We've made parts for other people's garden machines for years, and I want a complete product that keeps our own lines and tooling busy: a robotic lawn mower for gardens up to 500 m². Our customers don't want to bury a boundary wire, so it has to know where it is to within a few centimetres, and notice children, pets and toys before it reaches them. Plan for 50,000 a year and a works cost of about €350. We can pay for tools once; hand work on every piece is what kills us.

It should get round 500 m² in a day, run 3 hours on a charge at a mean draw of 37 W, and climb a 40 % slope. Cutting height is set from the phone, at least 35 to 55 mm. Along a wall I don't want more than 80 mm left standing on its better side, measured from its widest point. People will be sitting next to it, so keep it quiet. It lives outside all season and gets hosed down: IP56. It has to pass IEC 60335-2-107, including stopping when it's lifted or when someone hits a stop button.

It shares our existing dock. That has a tongue 8 mm thick, its middle 128 mm above the ground, with two contacts on top, 40 mm apart. It charges 21.6 V packs at 25.2 V and 2 A. The dock's roof limits the mower to 670 mm long, 520 wide and 300 high. One person has to carry it, so 18 kg at most.

**Design reasoning**

**1. What the lawn asks**

- Area: a 210 mm cut at 0.4 m/s covers 0.21 × 0.4 × 3,600 = 302 m²/h. If overlap and turning leave 60 %, 500 m² takes 2.8 h, about the 3 h asked of one charge.
- Slope: at the 18 kg limit, 40 % needs 66 N, and grass drag (taken as 0.12 of the weight) about 20 N. On two wheels of 102 mm radius that is 86 × 0.102 / 2 = 4.4 N·m each.
- Shock: half the weight on one drive wheel, times three, is about 270 N.
- Energy: 37 W × 3 h = 111 Wh.

**2. Fitting disc, wheels and casters under one dock roof**

Two driven wheels at the rear and two casters in front turn on the spot. Four driven wheels would grip better, but two more sets of stators and magnets weigh 3 kg, which takes the mower to about 19 kg and costs two more motors.

The length is a chain. The casters sweep back to 177 mm from the nose, the blades run from 180 to 390, the guard's roof ends at 397 and the battery bay begins at 403. With the same gaps, a 280 mm disc would stretch the mower to about 673 mm, past the dock's 670, and 500 m² doesn't need it.

The disc sits 65 mm right of centre. Its cut ends 170 mm from the middle and the wheel cap 234, so 64 mm stays uncut. A central disc would leave 129 mm.

**3. Quiet drive on a steep lawn**

A geared motor would be lighter, and a worm would hold on a slope, but gears whine and wear. Each wheel is therefore a direct-drive outer-rotor motor: 5 N·m rated against 4.4 needed, 9 peak, at 37.5 rpm or 0.4 m/s. The price is that braking is electrical only.

The axle is stainless 303, hollow for the cables. At the clamp's edge, 56 mm from the tyre's middle, 270 N gives 15.1 N·m. The section there, 12 mm high with a 9 mm bore, has a modulus of 194 mm³, so the stress is 78 MPa, under the 190 MPa yield strength of annealed 303. The milled shoulder there is a notch, so its fatigue life has still to be worked out. Two 6002 bearings carry each wheel.

A bored and milled clamp would be more exact. The cost aim decides for die-cast halves used as cast: flanks at 45° centre the axle, and milled shoulders on the axle set the 402 mm track.

**4. Changing the cutting height without tilting the blades**

A single arm 150 mm long would tilt by 11.5° over 30 mm of travel. Even if it stood level at mid-height, one side of the cut would lie 21 mm lower than the other at both ends. Instead the blade motor stands in a cup that slides on two 8 mm rods. A worm gear motor turns a Tr8 × 2 screw at 100 rpm, which is 3.3 mm/s. It is rated for 50 N against less than 15 N of weight, and holds its height unpowered. The blades run from 60 down to 30 mm.

Three 0.6 mm blades pivot freely on the disc, so they fold back from a stone. The motor gives 0.27 N·m at 2,800 rpm, or 79 W. The guard rides on the cup, so its skirt stays 10 mm below the blades at the sides, and at least 5 towards the rear, at every height.

**5. Keeping water out of a box with eleven cables**

All power electronics and the pack sit in one tub of PP-GF30. Its lid squeezes a 3.7 mm silicone gasket to 3 mm, with 16 screws outside the seal. Leads through the lid would tie it down whenever it is opened. Six M8 sockets and one SMA socket therefore go through the tub's front wall, and the two wheels' cables enter through grommets. A rubber bellows closes the gap round the sliding cup.

**6. Finding the way and seeing what's ahead**

Without a wire, centimetres call for satellite positioning with corrections. The patch antenna lies high under a saucer and cap, with only plastic straight above it. A 140° camera on the nose tells a pet from tall grass, which ultrasound can't. Its 5 W processor needs cooling, so the camera's base is a finned aluminium casting.

**7. Touch, lift and stop**

- A soft TPU bumper floats 3.5 mm and presses on a safety edge that closes at 20 N. Across the front, a ribbon switch behind its groove feels what meets only the lower lip.
- When the nose is lifted, each caster stem drops 8 mm and its magnet leaves a Hall sensor. A lost magnet or lead also stops the disc.
- The 46 × 76 mm stop button opens two break contacts after 1.2 mm of its 2.5 mm travel. They drop the motor relay and short the windings.

**8. Pack and dock**

Twelve 18650 cells of 3.5 Ah as 6S2P give 21.6 V × 7 Ah = 151 Wh. With 2.6 Ah each they would give 112 Wh, which covers the 111 needed only while they're new and warm. They stand between the drive wheels, low and in line with the driven axles. Ramps in the port lead the dock's tongue into an 8.6 mm gap, where two sprung bronze leaves press on it from above.

**9. Making 50,000 a year**

- Injection moulding for covers and chassis: ASA, which keeps its colour in the sun longer than PC-ABS, for shell, deck, fender, saucer and camera top, PC-ABS for the lid, PA6-GF30 for cup, lift tower and disc. Walls are mostly 2.5 to 3.5 mm, with draft along one main draw.
- Die casting in A380 for drums, motor covers, clamps and camera base. Drums and motor covers are then turned at their seats, spigots, magnet bores and joint faces.
- Turning and milling for the axles; bending for the caster stems.
- Compression moulding for drive tyres, gasket, keypad and bellows.
- Stamping for blades, contacts and cell links; sintering for the disc hub.
- One mould makes all four caster wheel halves, and left and right drive wheels use the same pieces.

Bought: motors, bearings, seals, cells, sockets and plugs, antenna, camera head and processor, stop switch, safety edge and standard screws.

Cables: wheel leads run through the axles. The blade motor's lead has a loop for the 30 mm lift.

**10. Order of assembly**

1. Bushes, casters and lift sensors into the tub.
2. Guide rods, then cup with blade motor and bellows, then lift tower.
3. Finished hub motors into their clamps.
4. Driver and main boards, wall sockets, battery; plug in; close the lid.
5. Deck with panel, fender, bumper with port, antenna.
6. Outside leads into the front wall, then shell with camera, light ring, saucer and cap.
7. Guard, hub, disc with blades, wheel caps.

Service: each blade hangs on one hex-socket screw. The pack comes out downward after six screws, and is then unplugged from its lead.

**11. Check against the brief**

The model lacks the radio, wheel locks, load sensor and bars called for below.

- Size: met, 603 × 468 × 272 mm of 670 × 520 × 300.
- Mass: 16.2 kg by estimate, under the 18 allowed. Wheel locks, bars, load sensor and radio come on top, so the finished mower has to be weighed.
- 500 m² a day: met on paper, 2.8 h of mowing.
- 3 h a charge: met on paper, 151 / 37 = 4.1 h with new cells. The 3 h take 111 Wh, so a quarter of the pack can be lost to ageing and cold. At 2 A it charges for at least 3.5 h.
- 40 % slope: torque met straight uphill, 4.4 of 5 N·m. In a turn one wheel may have to push alone, with 8.8 N·m, which leaves 0.2 of the 9 N·m peak. As the drag is a guess, that isn't shown: drag and the time the motor stands its peak have to be measured, and a stronger motor fitted if they fall short. Grip on wet grass is to be tested. Standing still there is missed: with no friction brake, a stopped mower can creep downhill. Before release each drive wheel needs a lock that holds without power and draws it only to switch, as a brake held open all the time would eat into the 3 h; it adds weight. How it engages, and holds 66 × 0.102 / 2 = 3.4 N·m a wheel, has still to be worked out.
- Cutting height: range met, 30 to 60 mm for the 35 to 55 asked. Setting it from the phone isn't shown: the model has no radio yet, and one has to be chosen, for the satellite corrections too.
- Strip along a wall: met, 64 of 80 mm.
- Dock: met for tongue (8 mm in an 8.6 mm gap, middle at 128), contacts (40 mm apart) and voltage (6 × 4.2 = 25.2 V).
- Quietness, positioning, recognising obstacles and IP56: to be tested.
- A season outdoors: to be tested.
- IEC 60335-2-107: missed for a lifted tail and for the guard's openings, the rest to be tested. The guard is open in front over the whole cut, and partly at the rear, so distance has to keep feet out: 180 mm from the nose to the blades, 213 from the tail. A child's foot or hand can still slide in, so both ways in need bars before release. They belong under the nose and the tail, because at the guard fingers would reach through them to the blades; their spacing and height have to be tested, as they may press the grass down. The casters feel only a lifted nose; a lifted tail is left to the inertial sensors. Their tilt reading can't tell a slowly raised tail from a 40 % descent, so before release the drive wheels need a sensor that notices when they lose their load. Their axles are clamped fast, so where it can feel that has still to be worked out.
- Bumper carrier: a hard push at a corner bends its end by an estimated 4 mm, with the highest stress at a sharp root. Only the curved ribs round the casters have root radii so far; the loaded root needs one as well. To be tested.
- Volume: met in principle for the pieces; every made piece comes from a tool or a repeatable machine cycle. For assembly, with 166 screws, the hand work has yet to be timed.
- Works cost: not costed; parts and labour must be priced against the €350 before tools are ordered. Two driven wheels, clamps used as cast and shared left and right pieces serve it; larger cells, radio, wheel locks, load sensor and bars raise it.

design.py (build123d, millimetres) builds the pieces and their assembly, and ends with product, the parts list, where each made piece names the folder of its shop programs. Part 1 of 4:

FILE: design.py
"""Robotic lawn mower for 500 m2: two hub motors, an offset cutting disc on a motorised lift, satellite antenna and camera."""

import functools
import math
from itertools import accumulate

from build123d import *

# x runs from the nose to the tail, y to the mower's right, z up from the lawn.

WALL, HULL = 3, 3.5  # covers in general; shell, fender and chassis
DRAFT = 1.5

# Axes
AXLE_X, AXLE_Z, HALF_TRACK = 484, 102, 201
CASTER_X, CASTER_Y, CASTER_R, CASTER_TRAIL = 112, 120, 40, 25
CASTER_DROP = 8
DISC_X, DISC_Y = 285, 65
BLADE_Z, LIFT_TRAVEL, CUT_D = 60, 30, 210
SAUCER_X, SAUCER_Y = 254, 92

# Shell: its creases lie in planes, each given as (height at the nose, rise a mm)
SKIRT_Z = 68
SHOULDER, RIDGE, BEVEL = (169, 0.141), (207, 0.0945), (201.5, 0.0945)
DECK, FIELD, STOP_TOP = (201, 0.0945), (196, 0.0945), (208.5, 0.0945)
# Left half, nose to tail: skirt's foot (x, y), lower crease (x, y, z), shoulder (x, y), ridge (x, y), bevel (x, y), crown of the slope
SHELL_ROWS = [
    ((4, 0), (12, 0, 148), (27, 0), (103, 0), (121, 0), 4),
    ((7, 56), (15, 55, 148), (30, 52), (104, 42), (122, 38), 4),
    ((18, 115), (25, 112, 148), (41, 105), (109, 84), (125, 76), 4),
    ((46, 171), (51, 166, 148), (67, 152), (122, 124), (137, 113), 4),
    ((101, 205), (103, 200, 148), (112, 187), (152, 156), (162, 144), 3),
    ((185, 215), (185, 212, 148), (188, 201), (205, 172), (208, 159), 2),
    ((270, 216), (270, 213, 148), (270, 204), (272, 172), (272, 159), 2),
    ((312, 215), (310, 212, 146), (312, 202), (312, 168), (311, 155), 2),
    ((337, 213), (334, 211, 120), (338, 199), (336, 164), (334, 151), 2),
    ((372, 208), (372, 206, 90), (370, 194), (366, 158), (363, 145), 2),
    ((434, 186), (434, 185, 90), (428, 179), (422, 143), (419, 131), 1.5),
    ((492, 165), (492, 164, 90), (488, 158), (476, 125), (472, 114), 1.5),
    ((540, 136), (539, 135, 90), (535, 130), (519, 102), (513, 93), 1),
    ((568, 97), (567, 97, 90), (562, 94), (542, 68), (534, 64), 1),
    ((576, 48), (575, 48, 90), (570, 47), (549, 34), (540, 32), 1),
    ((577, 0), (576, 0, 90), (571, 0), (550, 0), (541, 0), 1),
]
SHELL_LIP = 6
ARCH = [(372, 68), (373.5, 102), (377, 134), (387, 160), (405, 182), (431, 199), (461, 209)]
ARM = (127.5, 0.177)  # plane of the handle's lower edge
BUMPER_TOP, BUMPER_END, BUMPER_ROUND = 114, 166, 27
PORT_W, PORT_H, PORT_Z = 86, 22, 130
SHELL_POSTS = [(52, 60, 168), (150, 178, 186), (365, 178, 206)]  # x, y and height of the foot, left and right
HANDLE_POSTS = [(490, 134, 228), (556, 48, 237)]
HANDLE_FROM = 456

# Deck, left half: top edge (x, y), knee (x, y), foot (x, y)
DECK_ROWS = [
    ((123, 0), (122.6, 0), (122, 0)),
    ((124, 38), (123.6, 38), (123, 38)),
    ((127, 75.5), (126.6, 75.6), (126, 76)),
    ((138.6, 112), (138.2, 112.2), (137.6, 112.6)),
    ((163, 142.4), (162.8, 142.8), (162.4, 143.4)),
    ((208, 157), (208, 157.4), (208, 158)),
    ((272, 157), (272, 157.5), (272, 158.2)),
    ((334, 149), (334, 149.6), (334, 150.4)),
    ((385, 138), (385, 138.6), (385, 139.6)),
    ((430, 125), (430, 125.5), (431, 126.5)),
    ((467, 104), (472, 106), (486, 108)),
    ((487, 74), (497, 77), (526, 84)),
    ((492, 37), (503, 38), (537, 42)),
    ((493, 0), (504, 0), (538, 0)),
]
DECK_FOOT = 194
DECK_TABS = [(116, 62), (433, 135)]
FIELD_PLAN = [(142, 0), (147, -70), (165, -114), (205, -135), (288, -133), (330, -115), (349, -73), (354, -5), (367, 37), (381, 80), (376, 116), (340, 128), (260, 125), (190, 100), (152, 55)]
SEAT_R, SEAT_Z = 106, 219
SAUCER_R, SAUCER_RIM, SAUCER_TOP, SAUCER_CREST = 119, (239, 248), 264, 66
CAP_R, CAP_Z, BADGE = 60, 260, (35, 68, 3.5)
STOP_X, STOP_Y, STOP_SIZE = 296, -78, (46, 76)
STOP_TRAVEL, STOP_FLANGE, STOP_SPRINGS, SWITCH_EARS = 2.5, 214, 26, 13
FILM_X, FILM_Y, FILM_SIZE, FILM_T = 239.5, STOP_Y, (55, 84), 0.5
KEY_X, KEY_PITCH, KEY_D = 224, 20.5, 14
DISPLAY_X, DISPLAY_SIZE = 250, (22, 60)
RAIN_X, RAIN_Y, RAIN_PITCH, RAIN_PAD = 194, -92, 8, (13, 22)
GRILLE, GRILLE_PITCH = (RAIN_X, -62), 3.2  # the perforated patch is open here, over the buzzer, and blind round the rain sensor
TRAY_X, TRAY_Y, TRAY_W, TRAY_WALL = (177, 265, 325), -83, 82, 2.5  # middles of its walls: the dry room lies ahead of the second, the stop button behind it
PANEL_FLOOR, PANEL_Z, PANEL_RIM, PANEL_SEAL = 192.5, 199, 203, 1.4  # heights of floor, board and rim, and of the squeezed gasket
PANEL_SCREWS = [(x, TRAY_Y + side * 48) for x in (190, 252) for side in (-1, 1)] + [(332, STOP_Y + side * 18) for side in (-1, 1)]
PANEL_HOLES = [(x, y) for x in (184, 257.5) for y in (-117, -48.5)]
SEAT_SCREWS = [(-62, 28), (62, 28), (-42, -66), (42, -66)]  # from the saucer's axis
ANTENNA_Z, ANTENNA_R, ANTENNA_HOLES, WELL_Z, WELL_SCREWS = 228, 98, 84, 243, 48
FOOT_SEAL, RIM_SEAL, SEAL_CORD, SEAL_GAP, SEAL_STEP, SEAL_ROOM = 100, 115, 3, 2.3, 1.2, 4  # mean radii of two O-rings, their cord, the gap that squeezes them, the step that they lie on and the room over it
CAP_SEAL, CAP_SEAL_Z, CAP_GAP = 60.7, 255.5, 1.6  # likewise for the cap's 2 mm O-ring

# Camera, round its plan: x, y, height of the lower edge, height of the seam
CAMERA_ROWS = [
    (169, -8, 224, 248), (153, 18, 224, 248), (141, 45, 223, 248), (128, 68, 222, 248), (102, 76, 219, 245), (75, 62, 211, 238), (66, 35, 210, 238),
    (64, 0, 210, 238), (66, -35, 210, 238), (75, -62, 211, 238), (98, -76, 218, 244), (135, -75, 223, 248), (163, -60, 224, 248), (174, -35, 224, 248),
]
CAMERA_FLOOR, CAMERA_ROOF, CAMERA_TOP, CAMERA_WALL, CAMERA_SEAM = 222, 259.5, 271.5, 2, 1
FIN_EDGE, FIN_PITCH = [(68, 208.5), (77, 208.5), (101, 218.3), (150, 218.3)], 8  # x and z of the fins' lower edge

CAMERA_FEET, CAMERA_LEAD, CAMERA_VENT, CAMERA_SEAT_UNDER = [(112, -32), (112, 32)], (112, 0), (130, 20), 210.5
CAMERA_SCREWS, CAMERA_SEAT = [(103, -58), (103, 58), (157, -36)], 238
MODULE_AT, MODULE_W, MODULE_HOLES, CHIP_W, CHIP_PAD = (129, -32, 230), 42, 17, 20, (225, 226.5)  # the processor looks down, onto a thermal pad between these heights
LENS_Z, LENS_EARS, WINDOW = 228, [(86, -17), (86, 17)], (56, 18, 226.5)

# Fender, from the middle outward: y, tail, top
FENDER_ROWS = [(0, 603, 215), (110, 602, 215), (170, 599, 214), (205, 596, 213.5), (227, 593, 213)]
FENDER_NOTCH, FENDER_CORNER = [(470, 172), (499, 165), (534, 118), (541, 90)], 12
FENDER_TABS, FENDER_TAB_Z = [(567.5, 35), (567.5, 100)], 146

# Drive wheel, z outward from the tyre's middle
TYRE_R, TYRE_W, TYRE_LUGS, TREAD_R, SHOULDER_R = 102, 50, 18, 97, 91
RIM_R, FLANGE_R, RIM_HALF = 78, 83, 20
WHEEL_CAP_R, WHEEL_CAP_Z = 85, (25.5, 33)
STAR = [(49.5, 91), (74.5, 96.5), (74.5, 117.5)]  # radius and angle of one arm's corners
STAR_FLOOR, STAR_SLOPE = 26.5, 6

MAGNET_R, STATOR_R, AIR_GAP, STACK = 60, 54, 0.5, 20
SLOTS, MAGNETS = 27, 30
COVER_Z, COVER_R, COVER_SCREWS = -17, 74, (69, 6)
AXLE_D, AXLE_SHANK, AXLE_COLLAR, AXLE_BORE, AXLE_FLATS = 15, 14, 18, 9, 12
AXLE_END, AXLE_TIP, BEARING_Z, BEARING_SEAT = -108, 17, (-28, 8), 31.985
JOURNAL_D, JOURNAL_END = AXLE_D - 0.02, -38  # the outer rings turn under the load and are pressed; the inner rings stand still and slide on
COLLAR_PRESS, STATOR_FLAT, STATOR_SEAT = 0.03, 8, -3  # the stator is pressed over a flat, up to the flat's end
COVER_BACK, SEAL_FLOOR, END_FLOAT = -37, -35.4, 0.1
RIM_WINDOW, HOOK_R, HOOK_BARB = (9, -11, 13), 74.6, 1.2  # width and ends of the two windows that take the tyre's keys and the cap's hooks
HALL_Z, HALL_R, HALL_HOLES = -16.5, 52.5, [(40, 62), (40, 118)]  # the latches face the magnets' ends; holes by radius and angle
HALL_ANGLES = [360 * (slot + 0.5) / SLOTS for slot in (3, 6, 9)]  # each latch lies over a slot, where the fields of two coil heads cancel
CLAMP_Y, CLAMP_L, CLAMP_HOLES, CLAMP_H, CLAMP_PEG = 121, 48, (16, 17), 10.5, 4

TUB_X, TUB_L, TUB_W, TUB_R = 318, 480, 296, 38
TUB_FLANGE, SEAL_Z, LID_TOP, HUMP_TOP = 159, 165, 180, 200
NOSE_FLOOR, MID_FLOOR, REAR_FLOOR = 107, 86, 56
LID_SCREWS = [(68.5, 0), (567.5, 0)] + [(x, side * y) for x, y in ((68.5, 100), (567.5, 68), (125, 157.5), (220, 157.5), (320, 157.5), (420, 157.5), (515, 157.5)) for side in (-1, 1)]
NOSE_X, NOSE_ARCS = 8.7, [(482, 14.3), (117.5, 76.7), (316, 90)]  # the carrier follows the nose in three arcs a side: radius and angle reached
CARRIER_Z, CARRIER_RIM, CARRIER_SCREWS, CARRIER_SEAT = 72.2, 108.5, [(100, 30), (148, 30)], 93
WING_SCREW, WING_SEAT, WING_EAR = (160, 161), 105, 18  # the screw that ties each end of the carrier to the tub, its seat's height and its ear's diameter
CASTER_ROOM, CASTER_WAY = 55, (66, 153)  # the radius that the carrier leaves free round a caster, and y at both sides of its way in from the rear
BUMPER_FLOAT, EDGE_FACE, EDGE_Z = 3.5, 0.5, 100  # how far the bumper gives on its pegs and posts; the safety edge's face, from the nose's outline, and its middle
PORT_X, PORT_EARS, PORT_EAR_Z, CONTACT_Y = (17.5, 58), (68, 36), 120, 20
TONGUE_SLOT, PORT_RAMPS = (123.5, 132.5), (-34, 0, 34)  # ramps lead the dock's tongue, 8 thick, in between these heights
MAIN_AT, MAIN_SIZE, MAIN_HOLES = (135, 0, 120), (96, 112), (42, 50)
DRIVER_AT, DRIVER_SIZE, DRIVER_HOLES = (297, -85, 103), (150, 96), (69, 42)
SPREADER_Z, SPREADER_SIZE, SPREADER_HOLES = 97, (182, 106, 3), (84, 30)
SENSOR_SIZE, SENSOR_HOLES, SENSOR_AT = (24, 30), (5, 10), (CASTER_X + 23.5, CASTER_Y, 146)  # level with the stem's magnet: 17 mT on the lawn, none when lifted
DRIVER_SOCKETS = {"blade": (-42, 39), "right": (2, 39), "left": (46, 39), "battery": (66, -18), "lift": (-68, 22), "home": (-68, 4), "main": (-68, -18), "stop": (-48, -41), "charge": (-20, -41)}
MAIN_SOCKETS = {"driver": (41, -27), "left lift": (26, -34), "right lift": (16, 50), "edge": (-38, 34), "camera": (-23, 0), "panel": (41, 0), "lights": (41, 25), "antenna": (22, 32)}
SENSOR_SOCKET, HALL_SOCKET, PANEL_SOCKET, BMS_SOCKET = (5, 0), (0, 35.5), (200, -110), (-30, -10)
ANTENNA_LEAD, ANTENNA_SOCKET = (-60, -20), (-60, -42)  # from the saucer's axis
WHEEL_LEAD, VENT_AT = 79, (450, 0)
# Each lead from outside plugs into a sealed socket in the tub's front wall, so that the lid carries none: y, z, and whether the lead leaves upward
WALL_SOCKETS = {"panel": (-76, 138, True), "stop": (-94, 138, True), "camera": (76, 138, True), "lights": (94, 138, True), "edge": (85, 121, False), "charge": (-85, 121, False)}
SOCKET_THREAD, SOCKET_FACE, SOCKET_BACK, PLUG_THREAD, PLUG_REACH, PLUG_BEND, PLUG_ARM = 10, 8, 7, 8, 6.5, 23, 19  # M8 connectors, IEC 61076-2-104
COAX_SOCKET, SMA_THREAD, SMA_FACE, SMA_REACH, SMA_PLUG = (30, 149), 6.35, 11, 4, 13  # SMA, 1/4-36
GROMMET_D = {"Wheel": 24, "Panel": 16, "Camera": 12, "Antenna": 12}  # each hole passes its cables' plugs
GROMMET_HOLES = {  # x, y and diameter for each cable
    "Wheel": [(-1.7, 0, 3.6), (1.8, 0, 3)], "Panel": [(0, 0, 3)], "Camera": [(0, 0, 4)], "Antenna": [(0, 1.2, 3), (0, -1.8, 1.8)],
}

# Battery, 6S2P
PACK_X, CELL_PITCH, CELL_L, STRIP_T, HATCH_TOP = 480, 20.5, 65, 0.2, 54.7
PACK_OPENING, HATCH_SCREWS, PACK_SCREWS = (126, 78), [(x, y) for x in (-52, 0, 52) for y in (-51, 51)], [(41, 30.5), (-41, 30.5)]
PACK_TOP, FOAM_T = HATCH_TOP + CELL_L + 2 * STRIP_T, 2
BMS_Z, BMS_SIZE, BMS_HOLES = PACK_TOP + 10, (114, 42), (47, 16)

# Cutter and lift, from the disc's axis, at the greatest cutting height
CUP_FLOOR, CUP_TOP, CUP_R, COLLAR_R = 82, 156, 34, 39.5
ROD_D, SLEEVE_L, SLEEVE_BORE, SCREW_Y, LEAD = 8, 28, 10.1, -62, 2
RODS, ROD_PLAY = [(-52, -30), (52, -30)], 0.2  # halfway between load and screw; they float in their sockets and line up with the bushes
TOWER_FOOT, TOWER_TOP, TOWER_SCREWS = 101, 171, [(x, y) for x in (-48, 48) for y in (-89, 65)]
LIFT_MOTOR_HOLES = [(x, SCREW_Y + y) for x in (-9, 24) for y in (-9, 9)]
HOME_AT, HOME_TOP = (-50, -55), CUP_TOP + 15
MOTOR_HOLES, MOTOR_SEAL, HUB_HOLES, HUB_Z = 20, 25.75, 14.5, 68
DISC_R, BLADES, BLADE_SIZE = 89, 3, (35, 18, 0.6)
BLADE_PIVOT = round(math.sqrt(CUT_D**2 - BLADE_SIZE[1] ** 2) / 2 - BLADE_SIZE[0] + BLADE_SIZE[1] / 2, 1)  # the tips' corners run on the cutting circle
GUARD_R, GUARD_Z, GUARD_FOOT, GUARD_SPAN = 113, 71.5, 50, (180, 378)

# Caster, from its stem's axis
STEM_D, STEM_TOP, STEM_BEND, CASTER_W, STEM_TOWER = 8, 144, 10, 28, 135
STEM_PATH = [(0, 0, STEM_TOP), (0, 0, 89), (-6, -26.5, 82), (-CASTER_TRAIL, -26.5, CASTER_R), (-CASTER_TRAIL, CASTER_W / 2 + 0.4, CASTER_R)]
COLLAR_Z, STEM_THREAD, STEM_TOWER_D, STEM_CAP_Z = NOSE_FLOOR - 9, 12, 17.5, STEM_TOWER - 8
BUSH_SEAT, STEM_PLAY = 10, 0.12  # H7, reamed through both seats of a tower at once; the caster bushes' play on the stem

STANDOFF_HOLE = 4.2
PILOTS = {2.2: 1.75, 2.9: 2.3, 3.5: 2.8, 4.2: 3.3}  # for thread-forming screws


def level(plane, x):
    return plane[0] + plane[1] * x


def sloped(plane, x, y=0, lift=0):
    """A workplane on one of the sloping planes, at x and y."""
    return Plane((x, y, level(plane, x) + lift), x_dir=(1, 0, plane[1]), z_dir=(-plane[1], 0, 1))


def polar(radius, angle):
    return radius * math.cos(math.radians(angle)), radius * math.sin(math.radians(angle))


def circle_of(radius, count, start=0, centre=(0, 0)):
    return [(centre[0] + x, centre[1] + y) for x, y in (polar(radius, start + 360 * k / count) for k in range(count))]


def paired(spots):
    """Each place on the left and on the right."""
    return [(s[0], side * s[1], *s[2:]) for s in spots for side in (-1, 1)]


def lean(height, angle=DRAFT):
    return height * math.tan(math.radians(angle))


def ring(half):
    """A closed row of points, anticlockwise from above, from its left half."""
    return [Vector(x, -y, z) for x, y, z in half] + [Vector(x, y, z) for x, y, z in half[-2:0:-1]]


def loop(points, like=None):
    """A closed curve through points, which runs in step with the row like."""
    like = like or points
    knots = [0, *accumulate((b - a).length ** 0.75 for a, b in zip(like, like[1:] + like[:1]))]
    return Edge.make_spline(points, periodic=True, parameters=knots)


def heading(row, i):
    before, after = row[i] - row[i - 1], row[(i + 1) % len(row)] - row[i]
    return (before.normalized() * after.length + after.normalized() * before.length).normalized()


def spread(row, by, z=None):
    """The row moved outward in plan, to the height z(x) if that is given."""
    moved = [p + heading(row, i).cross(Vector(0, 0, 1)).normalized() * (by[i] if isinstance(by, list) else by) for i, p in enumerate(row)]
    return [Vector(p.X, p.Y, z(p.X) if callable(z) else z) for p in moved] if z is not None else moved


def inset(rings, wall, cap=None):
    """The rings of a skin, one wall further in. cap: the normal of the flat face that closes the last ring."""
    inner = []
    for k, row in enumerate(rings):
        inner.append([])
        for i, p in enumerate(row):
            normals = [heading(row, i).cross(rings[j + 1][i] - rings[j][i]).normalized() for j in (k - 1, k) if 0 <= j < len(rings) - 1]
            if cap and k == len(rings) - 1:
                normals.append(Vector(cap).normalized())
            a, b = normals[0], normals[-1]
            inner[-1].append(p - (a + b) * (wall / (1 + a.dot(b))))
    return inner


def skin(rings, blends, like=None, tube=False):
    """A solid through closed rings: straight from ring to ring, and rounded at each by its blend. Flat faces close both ends, unless it is a tube that returns to its first ring."""
    like, count, curves, faces = like or rings[0], len(rings), [], []
    for k, (row, blend) in enumerate(zip(rings, blends)):
        if not blend:
            curves.append([loop(row, like)])
            continue
        sides = [[p + (q - p) * min(blend / (q - p).length, 0.4) for p, q in zip(row, rings[j % count])] for j in (k - 1, k + 1)]
        middle = [p * 0.5 + (a + b) * 0.25 for p, a, b in zip(row, *sides)]
        curves.append([loop(r, like) for r in (sides[0], middle, sides[1])])
        faces += Shell.make_loft([Wire([c]) for c in curves[-1]]).faces()
    faces += [Face.make_surface_from_curves(a[-1], b[0]) for a, b in zip(curves, curves[1:] + curves[:tube])]
    if not tube:
        faces += [Face(Wire([c[0]])) for c in (curves[0], curves[-1])]
    return Solid(Shell(faces)).fix()


def dish(rings, blends, wall, cap, like=None):
    """A cover of even wall, from its rim (the first ring) to its flat top."""
    return skin(inset(rings, wall, cap)[::-1] + rings, [b and max(b - 1, 1) for b in blends[::-1]] + blends, like or rings[0])


def turned(profile, at=(0, 0), blend=0):
    """A solid of revolution about an upright axis, from (radius, z) corners."""
    face = Face(Wire.make_polygon([(r, 0, z) for r, z in profile]))
    if blend:
        face = face.fillet_2d(blend, [v for v in face.vertices() if v.X > 1e-6])
    return Solid.revolve(face, 360, Axis.Z).translate((*at, 0))


def post(at, root, tip, d, draft=0.75):
    """An upright round post, d across at its tip and wider at its root."""
    return turned([(0, root), (d / 2 + lean(abs(tip - root), draft), root), (d / 2, tip), (0, tip)], at[:2])


def bore(at, z0, z1, d):
    return Solid.make_cylinder(d / 2, abs(z1 - z0), Plane((at[0], at[1], min(z0, z1))))


def oblong(plane, length, width, radius):
    face = Face.make_rect(length, width)
    return (face.fillet_2d(radius, face.vertices()) if radius else face).moved(plane.location)


def pad(at, root, tip, length, width, radius, draft=DRAFT, plane=Plane.XY, turn=0):
    """A block with round corners, of the given size at its tip and drafted towards its root."""
    grow, x, y = lean(abs(tip - root), draft), length / 2 - radius, width / 2 - radius
    faces, ends = [], ((root, radius + grow), (tip, radius))
    for k, (i, j) in enumerate(((1, 1), (-1, 1), (-1, -1), (1, -1))):
        out, on = Vector(*polar(1, 90 * k)), Vector(*polar(1, 90 * k + 90))
        here, ahead = Vector(i * x, j * y), Vector(-j * x, i * y)
        if radius:
            faces.append(Face.revolve(Edge.make_line(*(here + out * r + Vector(0, 0, z) for z, r in ends)), 90, Axis(here, (0, 0, 1))))
        side = [[c + (on + out * (way * (not radius))) * r + Vector(0, 0, z) for c, way in ((here, 1), (ahead, -1))] for z, r in ends]
        faces.append(Face(Wire.make_polygon(side[0] + side[1][::-1])))
    faces += [oblong(Plane.XY.offset(z), 2 * (x + r), 2 * (y + r), r if radius else 0) for z, r in ends]
    return Solid(Shell(faces)).moved(plane.location * Location((at[0], at[1]), turn))


def rib(a, b, root, tip, thick=1.4, draft=0.7):
    """An upright rib from a to b, thick at its tip."""
    run = Vector(b[0] - a[0], b[1] - a[1])
    return pad(((a[0] + b[0]) / 2, (a[1] + b[1]) / 2), root, tip, run.length, thick, 0, draft, turn=math.degrees(math.atan2(run.Y, run.X)))


def sleeve(at, root, tip, outer, inner, draft=0.75):
    """A ring wall of the given radii at its tip."""
    g = lean(abs(tip - root), draft)
    return turned([(inner - g, root), (outer + g, root), (outer, tip), (inner, tip)], at[:2])


def boss(at, root, tip, screw):
    """A boss for a thread-forming screw, with its pilot hole and a lead-in."""
    pilot, outer, way, high, grip = PILOTS[screw] / 2, screw + 0.3, math.copysign(1, tip - root), abs(tip - root), 2 * screw + 0.5
    floor = [(pilot, tip - way * grip), (pilot - lean(high - grip, 0.75), root)] if high > grip + 2 else [(pilot, root)]
    return turned([*floor, (outer + lean(high, 0.75), root), (outer, tip), (pilot + 0.4, tip), (pilot, tip - way * 0.5)], at[:2])


def well(at, mouth, tip, screw, wall=2.5, draft=0.75):
    """A hollow tower in which a screw's head sinks: its outside, and the room to take out of it."""
    way, head = math.copysign(1, tip - mouth), screw + 0.8
    seat = tip - way * wall
    room = [(0, mouth - way * 4), (head + lean(abs(seat - mouth) + 4, draft), mouth - way * 4), (head, seat), (screw / 2 + 0.25, seat), (screw / 2 + 0.25, tip + way), (0, tip + way)]
    return post(at, mouth, tip, 2 * head + 4, draft), turned(room, at[:2])


def pillar(at, root, tip, screw):
    """A tall boss, cored from the other side up to its pilot hole: its outside, and the rooms to take out of it."""
    way = math.copysign(1, tip - root)
    return post(at, root, tip, 2 * screw + 0.6), [bore(at, tip + way, tip - way * 13, PILOTS[screw]), post(at, root - way * 4, tip - way * 15.5, screw + 0.6)]


def wall_plane(body, at, depth, way=1):
    """The plane that lies depth inside a sculpted wall, at its highest point over at (its lowest, for way -1)."""
    point, normal = max(body.find_intersection_points(Axis((at[0], at[1], 0), (0, 0, 1))), key=lambda hit: way * hit[0].Z)
    normal *= math.copysign(1, way * normal.Z)
    return Plane(point - normal * depth, z_dir=normal)


def trimmed(feature, plane):
    return feature.split(plane, Keep.BOTTOM)


def corners(x, y, centre=(0, 0)):
    return [(centre[0] + i * x, centre[1] + j * y) for i in (-1, 1) for j in (-1, 1)]


def shifted(spots, x, y):
    return [(s[0] + x, s[1] + y) for s in spots]


def across(outline, half=260):
    """A side profile of (x, z) corners, or its face, drawn right across the mower."""
    face = outline if isinstance(outline, Face) else Face(Wire.make_polygon([(x, 0, z) for x, z in outline]))
    return Solid.extrude(face.translate((0, -half, 0)), (0, 2 * half, 0))


def facing(x):
    """An upright workplane at x that faces the tail; on it, x and y are the mower's y and z."""
    return Plane.YZ.offset(x)


# Shell, handle, deck, bumper and fender

@functools.cache
def shell_rings():
    foot = ring([(*r[0], SKIRT_Z - 6) for r in SHELL_ROWS])
    crease = ring([r[1] for r in SHELL_ROWS])
    shoulder, ridge, bevel = (ring([(*r[k], level(plane, r[k][0])) for r in SHELL_ROWS]) for k, plane in ((2, SHOULDER), (3, RIDGE), (4, BEVEL)))
    rows = SHELL_ROWS + SHELL_ROWS[-2:0:-1]
    crown = [(a + b) * 0.5 + heading(shoulder, i).cross(b - a).normalized() * rows[i][5] for i, (a, b) in enumerate(zip(shoulder, ridge))]
    lip = spread(bevel, -0.25, lambda x: level(BEVEL, x) - SHELL_LIP)
    return [foot, crease, shoulder, crown, ridge, bevel, lip]


SHELL_BLENDS = [0, 2, 2, 60, 3, 1.2, 0]


def shell_band(outer, inner):
    """The shell's ring between two depths under its surface."""
    rings = shell_rings()
    return skin(inset(rings, outer) + inset(rings, inner)[::-1], SHELL_BLENDS + SHELL_BLENDS[::-1], rings[2], tube=True)


def shell_cutaway(up=0):
    """What lies under the shell's lower edge: the bumper's notch, the wheel arches and the room under the handle."""
    with BuildSketch(Plane.XZ) as side:
        with BuildLine():
            Polyline((BUMPER_END - BUMPER_ROUND, BUMPER_TOP), (-80, BUMPER_TOP), (-80, 0), (680, 0), (680, level(ARM, 680)), ARCH[-1])
            Spline(*ARCH, tangents=((0.04, 1), (1, ARM[1])))
            Polyline(ARCH[0], (BUMPER_END + 1, SKIRT_Z), (BUMPER_END, BUMPER_TOP - BUMPER_ROUND))
            RadiusArc((BUMPER_END, BUMPER_TOP - BUMPER_ROUND), (BUMPER_END - BUMPER_ROUND, BUMPER_TOP), -BUMPER_ROUND - 0.2)
        make_face()
    return across(side.sketch.face(), 300).translate((0, 0, up))


def saucer_room(gap=1.5):
    """The antenna's seat and light ring, with a gap all round."""
    return turned([(0, DECK_FOOT - 4), (SEAT_R + 0.8 + gap, DECK_FOOT - 4), (SEAT_R + 1.5 + gap, SEAT_Z), (SAUCER_R + gap, SAUCER_RIM[0]), (SAUCER_R + gap + 1, 280), (0, 280)], (SAUCER_X, SAUCER_Y))


def port_window(grow=0):
    return pad((0, PORT_Z), -60, 24, PORT_W + 2 * grow, PORT_H + 2 * grow, 4 + grow, 1, facing(0))


@functools.cache
def shell_blank():
    """The ring with its bosses, before its edges and windows are trimmed."""
    band = shell_band(0, HULL)
    with BuildPart() as blank:
        add(band)
        for spots, screw in ((SHELL_POSTS, 4.2), (HANDLE_POSTS, 3.5)):
            add([trimmed(boss(at, at[2] + 32, at[2], screw), wall_plane(band, at, 1.8)) for at in paired(spots)])
        add([bore(at, CAMERA_SEAT_UNDER, 217, 9) for at in CAMERA_FEET])  # seats for the camera and its screws
    return blank.part


def camera_holes():
    """For its screws, and a notch that its lead is laid into."""
    return [bore(at, 200, 222, 4) for at in CAMERA_FEET] + [pad((CAMERA_LEAD[0] + 6, CAMERA_LEAD[1]), 222, 200, 24, 12, 5.9, 3)]


def make_shell():
    with BuildPart() as shell:
        add(shell_blank())
        add([shell_cutaway(), saucer_room(), port_window(), *camera_holes()], mode=Mode.SUBTRACT)
    return shell.part


@functools.cache
def handle_rings():
    """The tray under the handle, from its inner rim down and across to its outer rim."""
    rings = shell_rings()
    outer = spread(rings[2], -HULL + 0.1, lambda x: level(ARM, x) + 5)
    heel = spread(rings[2], -HULL - 0.3, lambda x: level(ARM, x) - 2.5)
    inner = [p - Vector(0, 0, 0.3) for p in spread(rings[6], 0.2)]
    toe = spread(rings[6], 2.5, lambda x: level(ARM, x) - 2.5)
    return [inner, toe, heel, outer]


def handle_end():
    return across([(HANDLE_FROM + 4, 100), (0, 100), (0, 290), (HANDLE_FROM, 290)], 300)


@functools.cache
def handle_blank():
    rings = handle_rings()
    with BuildPart() as tray:
        add(skin(rings + inset(rings, 2.5)[::-1], [0, 6, 2.5, 0, 0, 1, 4, 0], shell_rings()[2], tube=True))
        for at in paired(HANDLE_POSTS):
            outside, room = well(at, level(ARM, at[0]) - 4, at[2], 3.5)
            add(outside.split(sloped(ARM, at[0], at[1], -1.5)))
            add(room, mode=Mode.SUBTRACT)
    return tray.part


def make_handle_underside():
    with BuildPart() as tray:
        add(handle_blank())
        add(handle_end(), mode=Mode.SUBTRACT)
    return tray.part


@functools.cache
def deck_rings():
    top = ring([(*r[0], level(DECK, r[0][0])) for r in DECK_ROWS])
    knee = ring([(*r[1], 203 + 0.035 * (r[1][0] - 120)) for r in DECK_ROWS])
    return [ring([(*r[2], DECK_FOOT) for r in DECK_ROWS]), knee, spread(top, 0, lambda x: level(DECK, x) - 2), spread(top, -3, lambda x: level(DECK, x))]


def deck_field(wall):
    """The sunken field; with a wall, the material round and under it."""
    plan = [Vector(x, y) for x, y in FIELD_PLAN]
    return skin([spread(plan, by + wall * 0.55, lambda x: level(FIELD, x) + rise - wall) for by, rise in ((-2, 0), (3, 8 - wall * 0.5))], [0, 0])


RAIN_TOP, RAIN_PIN = level(FIELD, RAIN_X) + 1.2, 8  # height of the pad, and length of its electrodes


def key_spots():
    return [(KEY_X, FILM_Y + k * KEY_PITCH) for k in (-1, 0, 1)]


def rain_spots():
    return [(RAIN_X, RAIN_Y + k * RAIN_PITCH / 2) for k in (-1, 1)]


def grille_holes():
    spots = [(RAIN_X + GRILLE_PITCH * i, FILM_Y + GRILLE_PITCH * (j + 0.5)) for i in range(-3, 4) for j in range(-10, 10)]
    beside = lambda x, y: abs(x - RAIN_X) > RAIN_PAD[0] / 2 + 1.5 or abs(y - RAIN_Y) > RAIN_PAD[1] / 2 + 1.5
    return [post((x, y), 219, level(FIELD, x) - (4 if y > FILM_Y else 1), 1.4, 1) for x, y in spots if beside(x, y)]


def tray_room(room, by, root, tip, draft=1):
    """A block that stands by outside the middle of the walls round the tray's rooms, at its tip; room: the first and the last of these walls."""
    front, back = (TRAY_X[k] for k in room)
    return pad(((front + back) / 2, TRAY_Y), root, tip, back - front + 2 * by, TRAY_W + 2 * by, 4.5 + by, draft)


@functools.cache
def deck_blank():
    under, stop = sloped(FIELD, 0, lift=-1.5), (STOP_X, STOP_Y)
    with BuildPart() as deck:
        add(dish(deck_rings(), [0, 8, 0, 0], WALL, (-DECK[1], 0, 1), deck_rings()[2]))
        add(deck_field(WALL))
        add(deck_field(0), mode=Mode.SUBTRACT)
        for x, y in paired(DECK_TABS):
            add(pad((x + 1.5, y) if x < STOP_X else (x, y - math.copysign(1.5, y)), DECK_FOOT, DECK_FOOT + WALL, 17, 17, 4))
        add([bore(at, DECK_FOOT - 1, DECK_FOOT + 4, 4) for at in paired(DECK_TABS)], mode=Mode.SUBTRACT)
        # Collar that guides the stop button
        add(trimmed(pad(stop, 230, STOP_FLANGE, STOP_SIZE[0] + 6, STOP_SIZE[1] + 6, 12, 1), under))
        add(pad(stop, STOP_FLANGE - 1, 232, STOP_SIZE[0] + 0.7, STOP_SIZE[1] + 0.7, 9.35, 1), mode=Mode.SUBTRACT)
        # Recess for the film, with the openings for keys and display under it
        add(pad((0, 0), 1, -FILM_T, FILM_SIZE[0] + 0.4, FILM_SIZE[1] + 0.4, 9.2, 12, sloped(FIELD, FILM_X, FILM_Y)), mode=Mode.SUBTRACT)
        add([post(at, 222, 208, KEY_D + 0.5, 1) for at in key_spots()], mode=Mode.SUBTRACT)
        add(pad((DISPLAY_X, FILM_Y), 226, 210, *DISPLAY_SIZE, 3, 1), mode=Mode.SUBTRACT)
        # Rain sensor's pad in the perforated patch
        add(pad((RAIN_X, RAIN_Y), 205, RAIN_TOP, *RAIN_PAD, 2).split(under))
        add([bore(at, 205, 220, 2) for at in rain_spots()], mode=Mode.SUBTRACT)
        add(grille_holes(), mode=Mode.SUBTRACT)
        # Wall of the panel's dry room, and bosses for its tray
        add(trimmed(tray_room((0, 1), 0.8, 225, PANEL_RIM + PANEL_SEAL, 0.75) - tray_room((0, 1), -1.2, PANEL_RIM, 226, 0.75), sloped(FIELD, 0, lift=-2)))
        add([trimmed(boss(at, 240, PANEL_RIM, 3.5), sloped(DECK, 0, lift=-1.5)).cut(deck_field(WALL / 2)) for at in PANEL_SCREWS])
    return deck.part


def make_deck():
    with BuildPart() as deck:
        add(deck_blank())
        add(saucer_room(), mode=Mode.SUBTRACT)
    return deck.part


@functools.cache
def nose_line():
    """The shell's outline at the top of the bumper."""
    foot, crease = shell_rings()[:2]
    return [Vector(p.X, p.Y) for p in (a + (b - a) * 0.6 for a, b in zip(foot, crease))]


@functools.cache
def bumper_rings():
    line = nose_line()
    front = [1, 1, 1, 0.8] + [0] * (len(line) - 7) + [0.8, 1, 1]
    low, high = bumper_foot, (lambda x: BUMPER_TOP - 2.3 + 0.011 * x)
    row = lambda side, nose, z: spread(line, [side + (nose - side) * f for f in front], z)
    return [row(-20, -20, low), row(5.5, 8.4, low), row(5.2, 8.8, 80.5), row(5.1, 1.5, 84), row(4.8, 6.8, 92), row(4, 6.8, high), row(-18, -18, high)]


def on_nose(by, stations):
    """Places along the nose, left and right, at a distance outside its outline."""
    line = loop(spread(nose_line(), by), nose_line())
    return paired([(round(p.X, 1), round(-p.Y, 1)) for p in (line.position_at(s, PositionMode.LENGTH) for s in stations)])


def bumper_pegs(by=-14.2):
    return on_nose(by, (35, 115, 195, 245))


def bumper_screws(by=-12.5):
    return on_nose(by, (128, 276))


def floating(spots, by):
    """Middles of the bumper's wide holes: each lies with its inner edge on its peg, so that the bumper can only give inward."""
    return [Vector(*a) + (Vector(*b) - Vector(*a)).normalized() * (BUMPER_FLOAT / 2) for a, b in zip(spots(), spots(by))]


def bumper_foot(x):
    return 69 - 0.011 * x


def bumper_outline(by):
    """The side profile of what lies behind the bumper's rounded ends, grown by so much."""
    with BuildSketch(Plane.XZ) as side:
        with Locations((330, 90)):
            Rectangle(560, 200)
        with Locations((BUMPER_END - 0.5 - by, BUMPER_TOP + 0.5 - by)):
            Rectangle(200, 60, align=Align.MAX, mode=Mode.SUBTRACT)
        fillet(side.vertices().sort_by_distance((BUMPER_END, BUMPER_TOP))[0], BUMPER_ROUND + 2 - by)
    return side.sketch.face()


def bumper_end():
    """What lies behind the bumper's ends, with their bevels."""
    return Solid.make_loft([bumper_outline(by).outer_wire().translate((0, y, 0)) for y, by in ((-224, 15), (-215, 0), (215, 0), (224, 15))], ruled=True)


@functools.cache
def bumper_blank():
    """A U-section, with a bead inside that lies against the safety edge."""
    rings = bumper_rings()
    inner = inset(rings, WALL)
    wall = [[a + (b - a) * ((z - a.Z) / (b.Z - a.Z)) for a, b in zip(*inner[4:6])] for z in (EDGE_Z - 1.5, EDGE_Z + 1.5)]
    bead = [spread(nose_line(), EDGE_FACE + 0.6, z) for z in (EDGE_Z - 0.8, EDGE_Z + 0.8)]
    return skin(rings + (inner[:5] + [wall[0], *bead, wall[1]] + inner[5:])[::-1], [0, 2, 1.2, 1.2, 3, 4, 0] + [0] * 11, nose_line(), tube=True)


def bumper_holes():
    return [post(tuple(at), 170, 107.5, 4 + BUMPER_FLOAT, 0.6) for at in floating(bumper_pegs, -12)], [post(tuple(at), 10, 74, 6.2 + BUMPER_FLOAT, 0.6) for at in floating(bumper_screws, -10)]


def make_bumper():
    with BuildPart() as bumper:
        add(bumper_blank())
        add([bumper_end(), *bumper_holes()[0], *bumper_holes()[1]], mode=Mode.SUBTRACT)
    return bumper.part


def nose_part(reach):
    return across([(-20, 50), (reach, 50), (reach - 1.5, 130), (-20, 130)])


def nose_block(by, foot, top, draft=1):
    """A block that lies by outside the nose's outline at its foot, and narrows from there."""
    faces, centre, start, last = [], Vector(NOSE_X), 0, 0
    for radius, end in NOSE_ARCS:
        centre += Vector(*polar(radius - last, -start))
        for side in (-1, 1)[not start:]:
            first = start or -end
            line = [Vector(centre.X, side * centre.Y, z) - Vector(*polar(radius + out, -side * first)) for z, out in ((foot, by), (top, by - lean(abs(top - foot), draft)))]
            faces.append(Face.revolve(Edge.make_line(*line), end - first, Axis((centre.X, side * centre.Y, 0), (0, 0, -side))))
        start, last = end, radius
    back = [(centre.X, side * (centre.Y + last + out), z) for z, out, way in ((foot, by, 1), (top, by - lean(abs(top - foot), draft), -1)) for side in (way, -way)]
    faces.append(Face(Wire.make_polygon(back)))
    faces += [Face(Wire([e for f in faces for e in f.edges() if abs(e.center().Z - z) < 0.01])) for z in (foot, top)]
    return Solid(Shell(faces))


def carrier_seats():
    """Where the carrier lies against the tub's bosses."""
    return paired([(*at, CARRIER_SEAT) for at in CARRIER_SCREWS] + [(*WING_SCREW, WING_SEAT)])


def caster_rib(side, root, tip, thick=1.8, blend=1):
    """A rib round the room for a caster, from the carrier's middle to the screw at its end; its root is rounded."""
    half = [(thick / 2, tip), (thick / 2 + lean(tip - root, 0.7), root), (2.3, root), (2.3, root - 1)]
    section = Face(Wire.make_polygon([(0, y, z) for y, z in half] + [(0, -y, z) for y, z in half[::-1]]))
    section = section.fillet_2d(blend, [v for v in section.vertices() if v.Z < tip - 1 and abs(v.Y) < thick])
    sweep = 270 - math.degrees(math.atan2(WING_SCREW[1] - CASTER_Y, WING_SCREW[0] - CASTER_X))
    return Solid.revolve(section.translate((0, -side * (CASTER_ROOM + 2.5), 0)), sweep, Axis((0, 0, 0), (0, 0, -side))).translate((CASTER_X, side * CASTER_Y, 0))


def make_bumper_carrier():
    top, floor = CARRIER_Z + WALL, CARRIER_Z + 1
    with BuildPart() as carrier:
        add(nose_block(-7, CARRIER_Z, CARRIER_RIM))
        add(nose_block(-9.6, CARRIER_RIM + 1, top), mode=Mode.SUBTRACT)
        add(nose_part(BUMPER_END - 2), mode=Mode.INTERSECT)
        near, far = CASTER_WAY
        for side, at in zip((-1, 1), paired([WING_SCREW])):  # an ear, room for the caster to swivel, and ribs to the ear's screw
            add(post(at, CARRIER_Z, top, WING_EAR, DRAFT))
            add([post((CASTER_X, side * CASTER_Y), top + 1, CARRIER_Z - 1, 2 * CASTER_ROOM, DRAFT), pad((CASTER_X + 40, side * (near + far) / 2), top + 1, CARRIER_Z - 1, 80, far - near, 0)], mode=Mode.SUBTRACT)
            add([caster_rib(side, top, CARRIER_SEAT - 1), rib(at, (at[0], side * 203), floor, CARRIER_SEAT - 1, 1.8)])
        add([rib((x, -56), (x, 56), floor, 90) for x in (82, 124)] + [rib((x0, y), (x1, y), floor, 88) for x0, x1 in ((19, 82), (82, 160)) for y in (-50, 50)])
        add(sleeve((108, 0), floor, 82, 11, 9))
        add([post(at, floor, BUMPER_TOP - 2.4 + 0.011 * at[0], 3.8, 0.6) for at in bumper_pegs()])
        inside, rim = nose_block(-8, CARRIER_Z, CARRIER_RIM), loop(spread(nose_line(), -4), nose_line())
        add([rib(peg, tuple(rim.closest_points(Vector(*peg))[0]), floor, CARRIER_RIM - 1, 1.6).intersect(inside).solid() for peg in bumper_pegs()])  # webs brace the pegs against the rim
        add([post(at, floor, 84, 7.6) for at in bumper_screws()] + [post(at, CARRIER_Z + 0.5, bumper_foot(at[0]) - 0.2, 6) for at in bumper_screws()])  # the screws seat on these, and leave the flange free
        add([bore(at, 66, 85, PILOTS[3.5]) for at in bumper_screws()], mode=Mode.SUBTRACT)
        for at in carrier_seats():
            outside, room = well(at, floor, at[2], 4.2)
            add(outside)
            add(room, mode=Mode.SUBTRACT)
        for at in paired([PORT_EARS]):
            outside, rooms = pillar(at, floor, PORT_EAR_Z - 1.5, 3.5)
            add(outside)
            add(rooms, mode=Mode.SUBTRACT)
        add([bore(at, 70, 78, 12) for at in [(108, 0), *paired(SHELL_POSTS[:2])]], mode=Mode.SUBTRACT)  # for the screwdriver
        add(pad((24, WALL_SOCKETS["edge"][0]), CARRIER_RIM + 1, 86, 12, 6, 0, 3), mode=Mode.SUBTRACT)  # for the safety edge's leads
    return carrier.part


def rim_strip(face, middle, high, reach):
    """A strip that is stuck to the carrier's rim."""
    with BuildPart() as strip:
        add(nose_block(face, middle - high / 2, middle + high / 2))
        add(nose_block(-7, CARRIER_Z, CARRIER_RIM), mode=Mode.SUBTRACT)
        add(nose_part(reach), mode=Mode.INTERSECT)
    return strip.part


def make_safety_edge():
    """Pressure and touch strip behind the bumper's bead."""
    return rim_strip(EDGE_FACE, EDGE_Z, 11, BUMPER_END - 25)


def make_lip_switch():
    """Ribbon switch behind the bumper's groove, for what meets only the lip."""
    return rim_strip(-4, 83, 12, 60)


# The leaf falls from its root to a knee, and its tip is turned up again as a lead-in; the dock's tongue lifts the knee 3 to 4 mm, at 1.2 N a mm
CONTACT = dict(thick=0.4, wide=12, foot=5, rise=4.7, radius=1.5, root=100, leaf=25, knee=50, tip=8)
CONTACT_Z, LIMITER = PORT_Z - 3, (6, 3)  # height of its screw; diameter and length of the brass sleeve in the wall


def port_pins():
    return [post(at, 190, PORT_EAR_Z - 3, 4, 0.6) for at in paired([PORT_EARS])]


def make_charging_port():
    front, back = PORT_X
    with BuildPart() as port:
        add(pad((0, PORT_Z), front, back, PORT_W + 3.6, PORT_H + 3.6, 6, 1, facing(0)))
        add(pad((0, PORT_Z), front - 1, back - 2.5, PORT_W - 1.4, PORT_H - 1.4, 3.5, 1, facing(0)), mode=Mode.SUBTRACT)
        for way, z in zip((-1, 1), TONGUE_SLOT):
            wall = PORT_Z + way * (PORT_H / 2 + 0.6)
            ramp = across([(front + 1, wall), (front + 17, z + way * 0.2), (back - 1, z - way * 0.2), (back - 1, wall)], 40)
            add([ramp.intersect(pad((y, PORT_Z), back, front, 1.4, 30, 0, 0.6, facing(0))).solid() for y in PORT_RAMPS])
        for side in (-1, 1):  # ears, and ribs that keep each contact from turning
            add(pad((side * PORT_EARS[1], PORT_EAR_Z), back - 1, PORT_EARS[0] + 6, 11, 2.8, 0, 0.6, facing(0)))
            add([pad((side * CONTACT_Y + way * (CONTACT["wide"] / 2 + 0.9), CONTACT_Z), back - 1, back - 4, 1.4, 8, 0, 1, facing(0)) for way in (-1, 1)])
            add(bore((side * CONTACT_Y, CONTACT_Z), back - 4, back + 1, LIMITER[0] - 0.08).moved(facing(0).location), mode=Mode.SUBTRACT)
        add(port_pins(), mode=Mode.SUBTRACT)
    return port.part

def make_charging_contact():
    """A leaf that the dock's tongue lifts; its foot lies on z = 0, round the screw."""
    c = CONTACT
    middle = c["radius"] + c["thick"] / 2
    root, knee = lean(middle, c["root"] / 2), lean(middle, c["knee"] / 2)
    runs = [Vector(*polar(length, angle)) for length, angle in ((c["foot"] + c["rise"] + root, 0), (root + c["leaf"] + knee, c["root"]), (knee + c["tip"], c["root"] - c["knee"]))]
    with BuildPart() as contact:
        with BuildSketch(Plane.XZ):
            with BuildLine():
                FilletPolyline(*accumulate(runs, initial=Vector(-c["foot"], c["thick"] / 2)), radius=middle)
            trace(line_width=c["thick"])
        extrude(amount=c["wide"] / 2, both=True)
        Hole(1.7, 2)
    return contact.part


def fender_band(outer, inner):
    """The fender's sheet between two depths under its surface, from the wheels' tops round to its foot."""
    sections = []
    for y, tail, top in [(-y, tail, top) for y, tail, top in FENDER_ROWS[:0:-1]] + FENDER_ROWS:
        arcs = [[Vector(AXLE_X + (tail - AXLE_X - d) * math.cos(math.radians(a)), y, AXLE_Z + (top - AXLE_Z - d) * math.sin(math.radians(a))) for a in (-16.5, 10, 36, 62, 88.5)] for d in (outer, inner)]
        sections.append(Wire([Edge.make_spline(arcs[0]), Edge.make_line(arcs[0][-1], arcs[1][-1]), Edge.make_spline(arcs[1][::-1]), Edge.make_line(arcs[1][0], arcs[0][0])]))
    return Solid.make_loft(sections)


def fender_notch():
    """Room for the handle and the deck's tail."""
    plan = Face(Wire.make_polygon([(x, y, 185) for x, y in FENDER_NOTCH] + [(x, -y, 185) for x, y in FENDER_NOTCH[::-1]]))
    return Solid.extrude(plan.fillet_2d(20, [v for v in plan.vertices() if v.X > 480]), (0, 0, 60))


def fender_corners():
    """What rounds the two front corners."""
    edge = FENDER_ROWS[-1][0] + 0.1
    return [pad((AXLE_X, side * edge), 195, 225, 2 * FENDER_CORNER + 6, 2 * FENDER_CORNER, 0, 0) - bore((AXLE_X + FENDER_CORNER + 2.5, side * (edge - FENDER_CORNER + 0.3)), 190, 230, 2 * FENDER_CORNER) for side in (-1, 1)]


def fender_pins():
    return [post(at, 20, FENDER_TAB_Z + 1, 4.7, 0.6) for at in paired(FENDER_TABS)]


@functools.cache
def fender_blank():
    band = fender_band(0, HULL)
    with BuildPart() as fender:
        add(band)
        for x, y in paired(FENDER_TABS):  # tabs with gussets
            point, normal = max(band.find_intersection_points(Axis((0, y, FENDER_TAB_Z - 7), (1, 0, 0))), key=lambda hit: hit[0].X)
            inside = Plane(point - normal * math.copysign(1.7, normal.X), z_dir=normal * math.copysign(1, normal.X))
            tab = pad((y, FENDER_TAB_Z - 1.5), 605, x - 6, 19, 2.88, 0, 0.55, facing(0))
            gussets = [pad((y + side * 8, FENDER_TAB_Z - 8), 605, x - 4, 1.6, 11, 0, 0.7, facing(0)) for side in (-1, 1)]
            add(trimmed(tab.fuse(*gussets).clean().solid(), inside))
    return fender.part


def make_fender():
    with BuildPart() as fender:
        add(fender_blank())
        add([fender_notch(), *fender_corners(), *fender_pins()], mode=Mode.SUBTRACT)
    return fender.part


# Stop button and panel

def make_stop_button():
    stop, top = (STOP_X, STOP_Y), sloped(STOP_TOP, STOP_X, STOP_Y)
    with BuildPart() as button:
        add(trimmed(pad(stop, STOP_FLANGE - 1, 240, STOP_SIZE[0] - 0.2, STOP_SIZE[1] - 0.2, 8.9, 1), top))
        fillet(button.faces().sort_by(Axis.Z)[-1].edges(), 5)
        add(pad(stop, STOP_FLANGE - 2, STOP_FLANGE, STOP_SIZE[0] + 5, STOP_SIZE[1] + 5, 11))
        hollow = trimmed(pad(stop, STOP_FLANGE - 3, 240, STOP_SIZE[0] - 5, STOP_SIZE[1] - 5, 6.5, 1), top.offset(-2.5))
        add(hollow.fillet(2.5, hollow.faces().sort_by(Axis.Z)[-1].edges()), mode=Mode.SUBTRACT)
        # Stems: the middle one works the switch, the hollow others take the springs
        add(trimmed(post(stop, 240, STOP_FLANGE - 2, 3.6, 0.6), top.offset(-1.5)))
        for y in (-STOP_SPRINGS, STOP_SPRINGS):
            add(trimmed(sleeve((STOP_X, STOP_Y + y), 240, STOP_FLANGE + 2, 5, 3.4, 0.6), top.offset(-1.5)))
            add([trimmed(rib((STOP_X + a, STOP_Y + y + b), (STOP_X - a, STOP_Y + y - b), 240, STOP_FLANGE - 2, 1.1, 0.6), top.offset(-1.5)) for a, b in ((3.1, 0), (0, 3.1))])
    return button.part


STOP_SPRING = dict(wire=0.7, outer=9, active_coils=6, free_length=28, fitted_length=STOP_FLANGE + 2 - PANEL_FLOOR)


def make_stop_spring():
    with BuildPart() as spring:
        with BuildSketch():
            Circle(STOP_SPRING["outer"] / 2)
            Circle(STOP_SPRING["outer"] / 2 - STOP_SPRING["wire"], mode=Mode.SUBTRACT)
        extrude(amount=STOP_SPRING["fitted_length"])
    return spring.part


def switch_screws():
    return [(STOP_X, STOP_Y + side * SWITCH_EARS) for side in (-1, 1)]


def make_panel_tray():
    """Two rooms: the front one is sealed against the deck and holds the board, the rear one takes the rain that passes the stop button."""
    floor, half = PANEL_FLOOR, TRAY_WALL / 2
    with BuildPart() as tray:
        add(tray_room((0, 2), half - lean(PANEL_RIM - floor + WALL, 1), PANEL_RIM, floor - WALL))
        add([pad((x, y), PANEL_RIM, PANEL_RIM - 2.5, 13, 13, 4) if x > TRAY_X[2] else pad((x, y - math.copysign(1, y - TRAY_Y)), PANEL_RIM, PANEL_RIM - 2.5, 13, 12, 4) for x, y in PANEL_SCREWS])
        add([tray_room(room, -half - lean(PANEL_RIM - floor, 1), PANEL_RIM + 1, floor) for room in ((0, 1), (1, 2))], mode=Mode.SUBTRACT)
        add([bore(at, PANEL_RIM - 3, PANEL_RIM + 1, 4) for at in PANEL_SCREWS], mode=Mode.SUBTRACT)
        add([boss(at, floor - 1, PANEL_Z, screw) for spots, screw in ((PANEL_HOLES, 2.9), (switch_screws(), 2.2)) for at in spots])
        for side in (-1, 1):
            spring = (STOP_X, STOP_Y + side * STOP_SPRINGS)
            add(sleeve(spring, floor - 1, floor + 6, 3.5, 2))
            add([rib((STOP_X + dx, spring[1] - 4), (STOP_X + dx, spring[1] + 4), floor - 1, STOP_FLANGE - 2 - STOP_TRAVEL, 1.8) for dx in (-23, 23)])
        add([post((x, STOP_Y), floor - 1, PANEL_Z, 3.6) for x in (KEY_X, STOP_X)])
        add([bore(at, floor - 0.8, floor + 1, PILOTS[2.9]) for at in PANEL_HOLES], mode=Mode.SUBTRACT)
        add([bore(at, floor - 4, floor + 1, d) for at, d in [(PANEL_SOCKET, GROMMET_D["Panel"]), *((at, 6) for at in corners(16, 34, (STOP_X, TRAY_Y)))]], mode=Mode.SUBTRACT)  # for the lead, and four drains
    return tray.part


def make_panel_gasket():
    with BuildPart() as gasket:
        add(tray_room((0, 1), 1.2, PANEL_RIM, PANEL_RIM + 2, 0))
        add(tray_room((0, 1), -1.2, PANEL_RIM, PANEL_RIM + 2, 0), mode=Mode.SUBTRACT)
    return gasket.part


def make_keypad():
    """It stands on the board, which squeezes its rim against the deck."""
    foot, under, length, width = PANEL_Z + 1.6, sloped(FIELD, 0, lift=-WALL), KEY_D + 7, 2 * KEY_PITCH + KEY_D + 7
    with BuildPart() as keypad:
        add(trimmed(pad((KEY_X, FILM_Y), foot, 218, length, width, 5, 1), under.offset(0.5)))
        add(pad((KEY_X, FILM_Y), 218, 210, length - 2.6, width - 2.6, 3.7, 1).split(under), mode=Mode.SUBTRACT)
        add([post(at, 210, 222, KEY_D - 0.4, 1).split(sloped(FIELD, 0, lift=0.6), Keep.BOTTOM) for at in key_spots()])
        add(trimmed(pad((KEY_X, FILM_Y), foot - 1, 218, length - 3.4, width - 3.4, 3.3, 1), under.offset(-1)), mode=Mode.SUBTRACT)
        add([post(at, 214.5, foot + 5.2, 5, 1) for at in key_spots()])
    return keypad.part


def make_key_film():
    with BuildPart() as film:
        with BuildSketch():
            RectangleRounded(*FILM_SIZE, 9)
            with Locations([(x - FILM_X, y - FILM_Y) for x, y in key_spots()]):
                Circle(KEY_D / 2 + 0.5, mode=Mode.SUBTRACT)
        extrude(amount=FILM_T)
    return film.part


# Antenna, on its own axis

def make_antenna_seat():
    floor = SEAT_Z - 1
    with BuildPart() as seat:
        add(turned([(0, SEAT_Z), (SEAT_R, SEAT_Z), (SEAT_R + 0.5, HUMP_TOP + 1), (SEAT_R - 2, HUMP_TOP + 1), (SEAT_R - 2.5, SEAT_Z - WALL), (0, SEAT_Z - WALL)]))
        wall, step = FOOT_SEAL - SEAL_GAP / 2, SEAT_Z + SEAL_STEP
        add([turned([(wall - 1.8, floor), (wall + 2, floor), (wall + 1.9, step), (wall + 0.03, step), (wall - 0.03, step + 3.5), (wall - 0.5, step + 4.3), (wall - 1.6, step + 4.3)]), sleeve((0, 0), floor, SEAT_Z + 4, 36, 34.4)])
        add([rib(polar(35.5, a), polar(wall - 1, a), floor, SEAT_Z + 3) for a in range(0, 360, 90)])
        add([boss(at, floor, ANTENNA_Z, 2.9) for at in circle_of(ANTENNA_HOLES, 4, 45)])
        for at in circle_of(WELL_SCREWS, 3, 15):
            outside, rooms = pillar(at, floor, WELL_Z, 3.5)
            add(outside)
            add(rooms, mode=Mode.SUBTRACT)
        add([bore(at, 210, 222, 4) for at in SEAT_SCREWS] + [bore(ANTENNA_LEAD, 210, 222, GROMMET_D["Antenna"])], mode=Mode.SUBTRACT)
    return seat.part


def make_light_ring():
    top, foot, lip, step = SAUCER_RIM[0], FOOT_SEAL + SEAL_GAP / 2, RIM_SEAL - SEAL_GAP / 2, SAUCER_RIM[0] + SEAL_STEP
    roof = SEAT_Z + SEAL_STEP + SEAL_ROOM
    with BuildPart() as light:
        with BuildSketch(Plane.XZ):
            Polygon((foot + 0.9, SEAT_Z), (SEAT_R + 1, SEAT_Z), (SAUCER_R - 2.2, top - 4.5), (SAUCER_R - 1.2, top - 4.3), (SAUCER_R - 1, top), (lip + 2, top), (lip + 1.9, step), (lip + 0.03, step),
                    (lip - 0.03, step + 3.5), (lip - 0.5, step + 4.3), (lip - 1.4, step + 4.3), (lip - 1.6, top - 6), (SEAT_R - 0.6, SEAT_Z + 2.8), (foot + 2, SEAT_Z + 2.8), (foot + 1.8, roof + 1.4),
                    (foot - 1.6, roof + 1.4), (foot - 1.55, roof), (foot - 0.03, roof), (foot + 0.03, SEAT_Z + 1.6), align=None)
        revolve(axis=Axis.Z)
    return light.part


def barb_window(side):
    return pad((side * (CAP_R - 0.9), 0), WELL_Z - 1, WELL_Z + 6.6, 2.8, 8, 0, 1)


def make_saucer():
    (low, high), step, bore_r = SAUCER_RIM, CAP_SEAL + CAP_GAP / 2, RIM_SEAL + SEAL_GAP / 2
    with BuildPart() as saucer:
        with BuildSketch(Plane.XZ) as section:
            with BuildLine():
                Polyline((SAUCER_R - 0.3, high), (SAUCER_R, low), (bore_r + 0.9, low), (bore_r + 0.02, low + 1.6), (bore_r - 0.06, high - 1.9))
                RadiusArc((bore_r - 0.06, high - 1.9), (SAUCER_CREST + 0.6, SAUCER_TOP - 2.8), -400)
                Polyline((SAUCER_CREST + 0.6, SAUCER_TOP - 2.8), (CAP_R + 3.1, CAP_Z - 2.2), (CAP_R + 2.7, WELL_Z), (0, WELL_Z), (0, WELL_Z + 2.5), (CAP_R + 0.3, WELL_Z + 2.5),
                         (CAP_R + 0.5, CAP_SEAL_Z - 0.1), (step, CAP_SEAL_Z), (step + 0.05, CAP_Z - 0.4), (SAUCER_CREST, SAUCER_TOP))
                RadiusArc((SAUCER_CREST, SAUCER_TOP), (SAUCER_R - 0.3, high), 400)
            make_face()
            fillet([v for v in section.vertices() if v.Y > SAUCER_TOP - 0.1 or abs(v.Y - high) < 0.1], 1.5)
        revolve(axis=Axis.Z)
        add([rib(polar(bore_r - 1.6, a), polar(bore_r + 0.8, a), high - 0.9, low + SEAL_STEP + SEAL_ROOM, 1.2) for a in range(10, 360, 20)])  # they keep the O-ring down
        add([bore(at, WELL_Z - 1, WELL_Z + 3, 4) for at in circle_of(WELL_SCREWS, 3, 15)], mode=Mode.SUBTRACT)
        for side in (-1, 1):  # barbs for the cap's clips, each over a window; they slope both ways, so that a suction cup pulls the cap off
            add(barb_window(side), mode=Mode.SUBTRACT)
            barb = [(CAP_R + 1, WELL_Z + 5.2), (CAP_R - 0.9, WELL_Z + 6.5), (CAP_R - 0.85, WELL_Z + 7), (CAP_R + 1, WELL_Z + 10.5)]
            add(across([(side * x, z) for x, z in barb], 3.5))
    return saucer.part


def cap_clip_windows():
    return [pad((0, WELL_Z + 8.6), side * 90, side * (CAP_R - 4), 8, 5.4, 0, 0.6, facing(0)) for side in (-1, 1)]
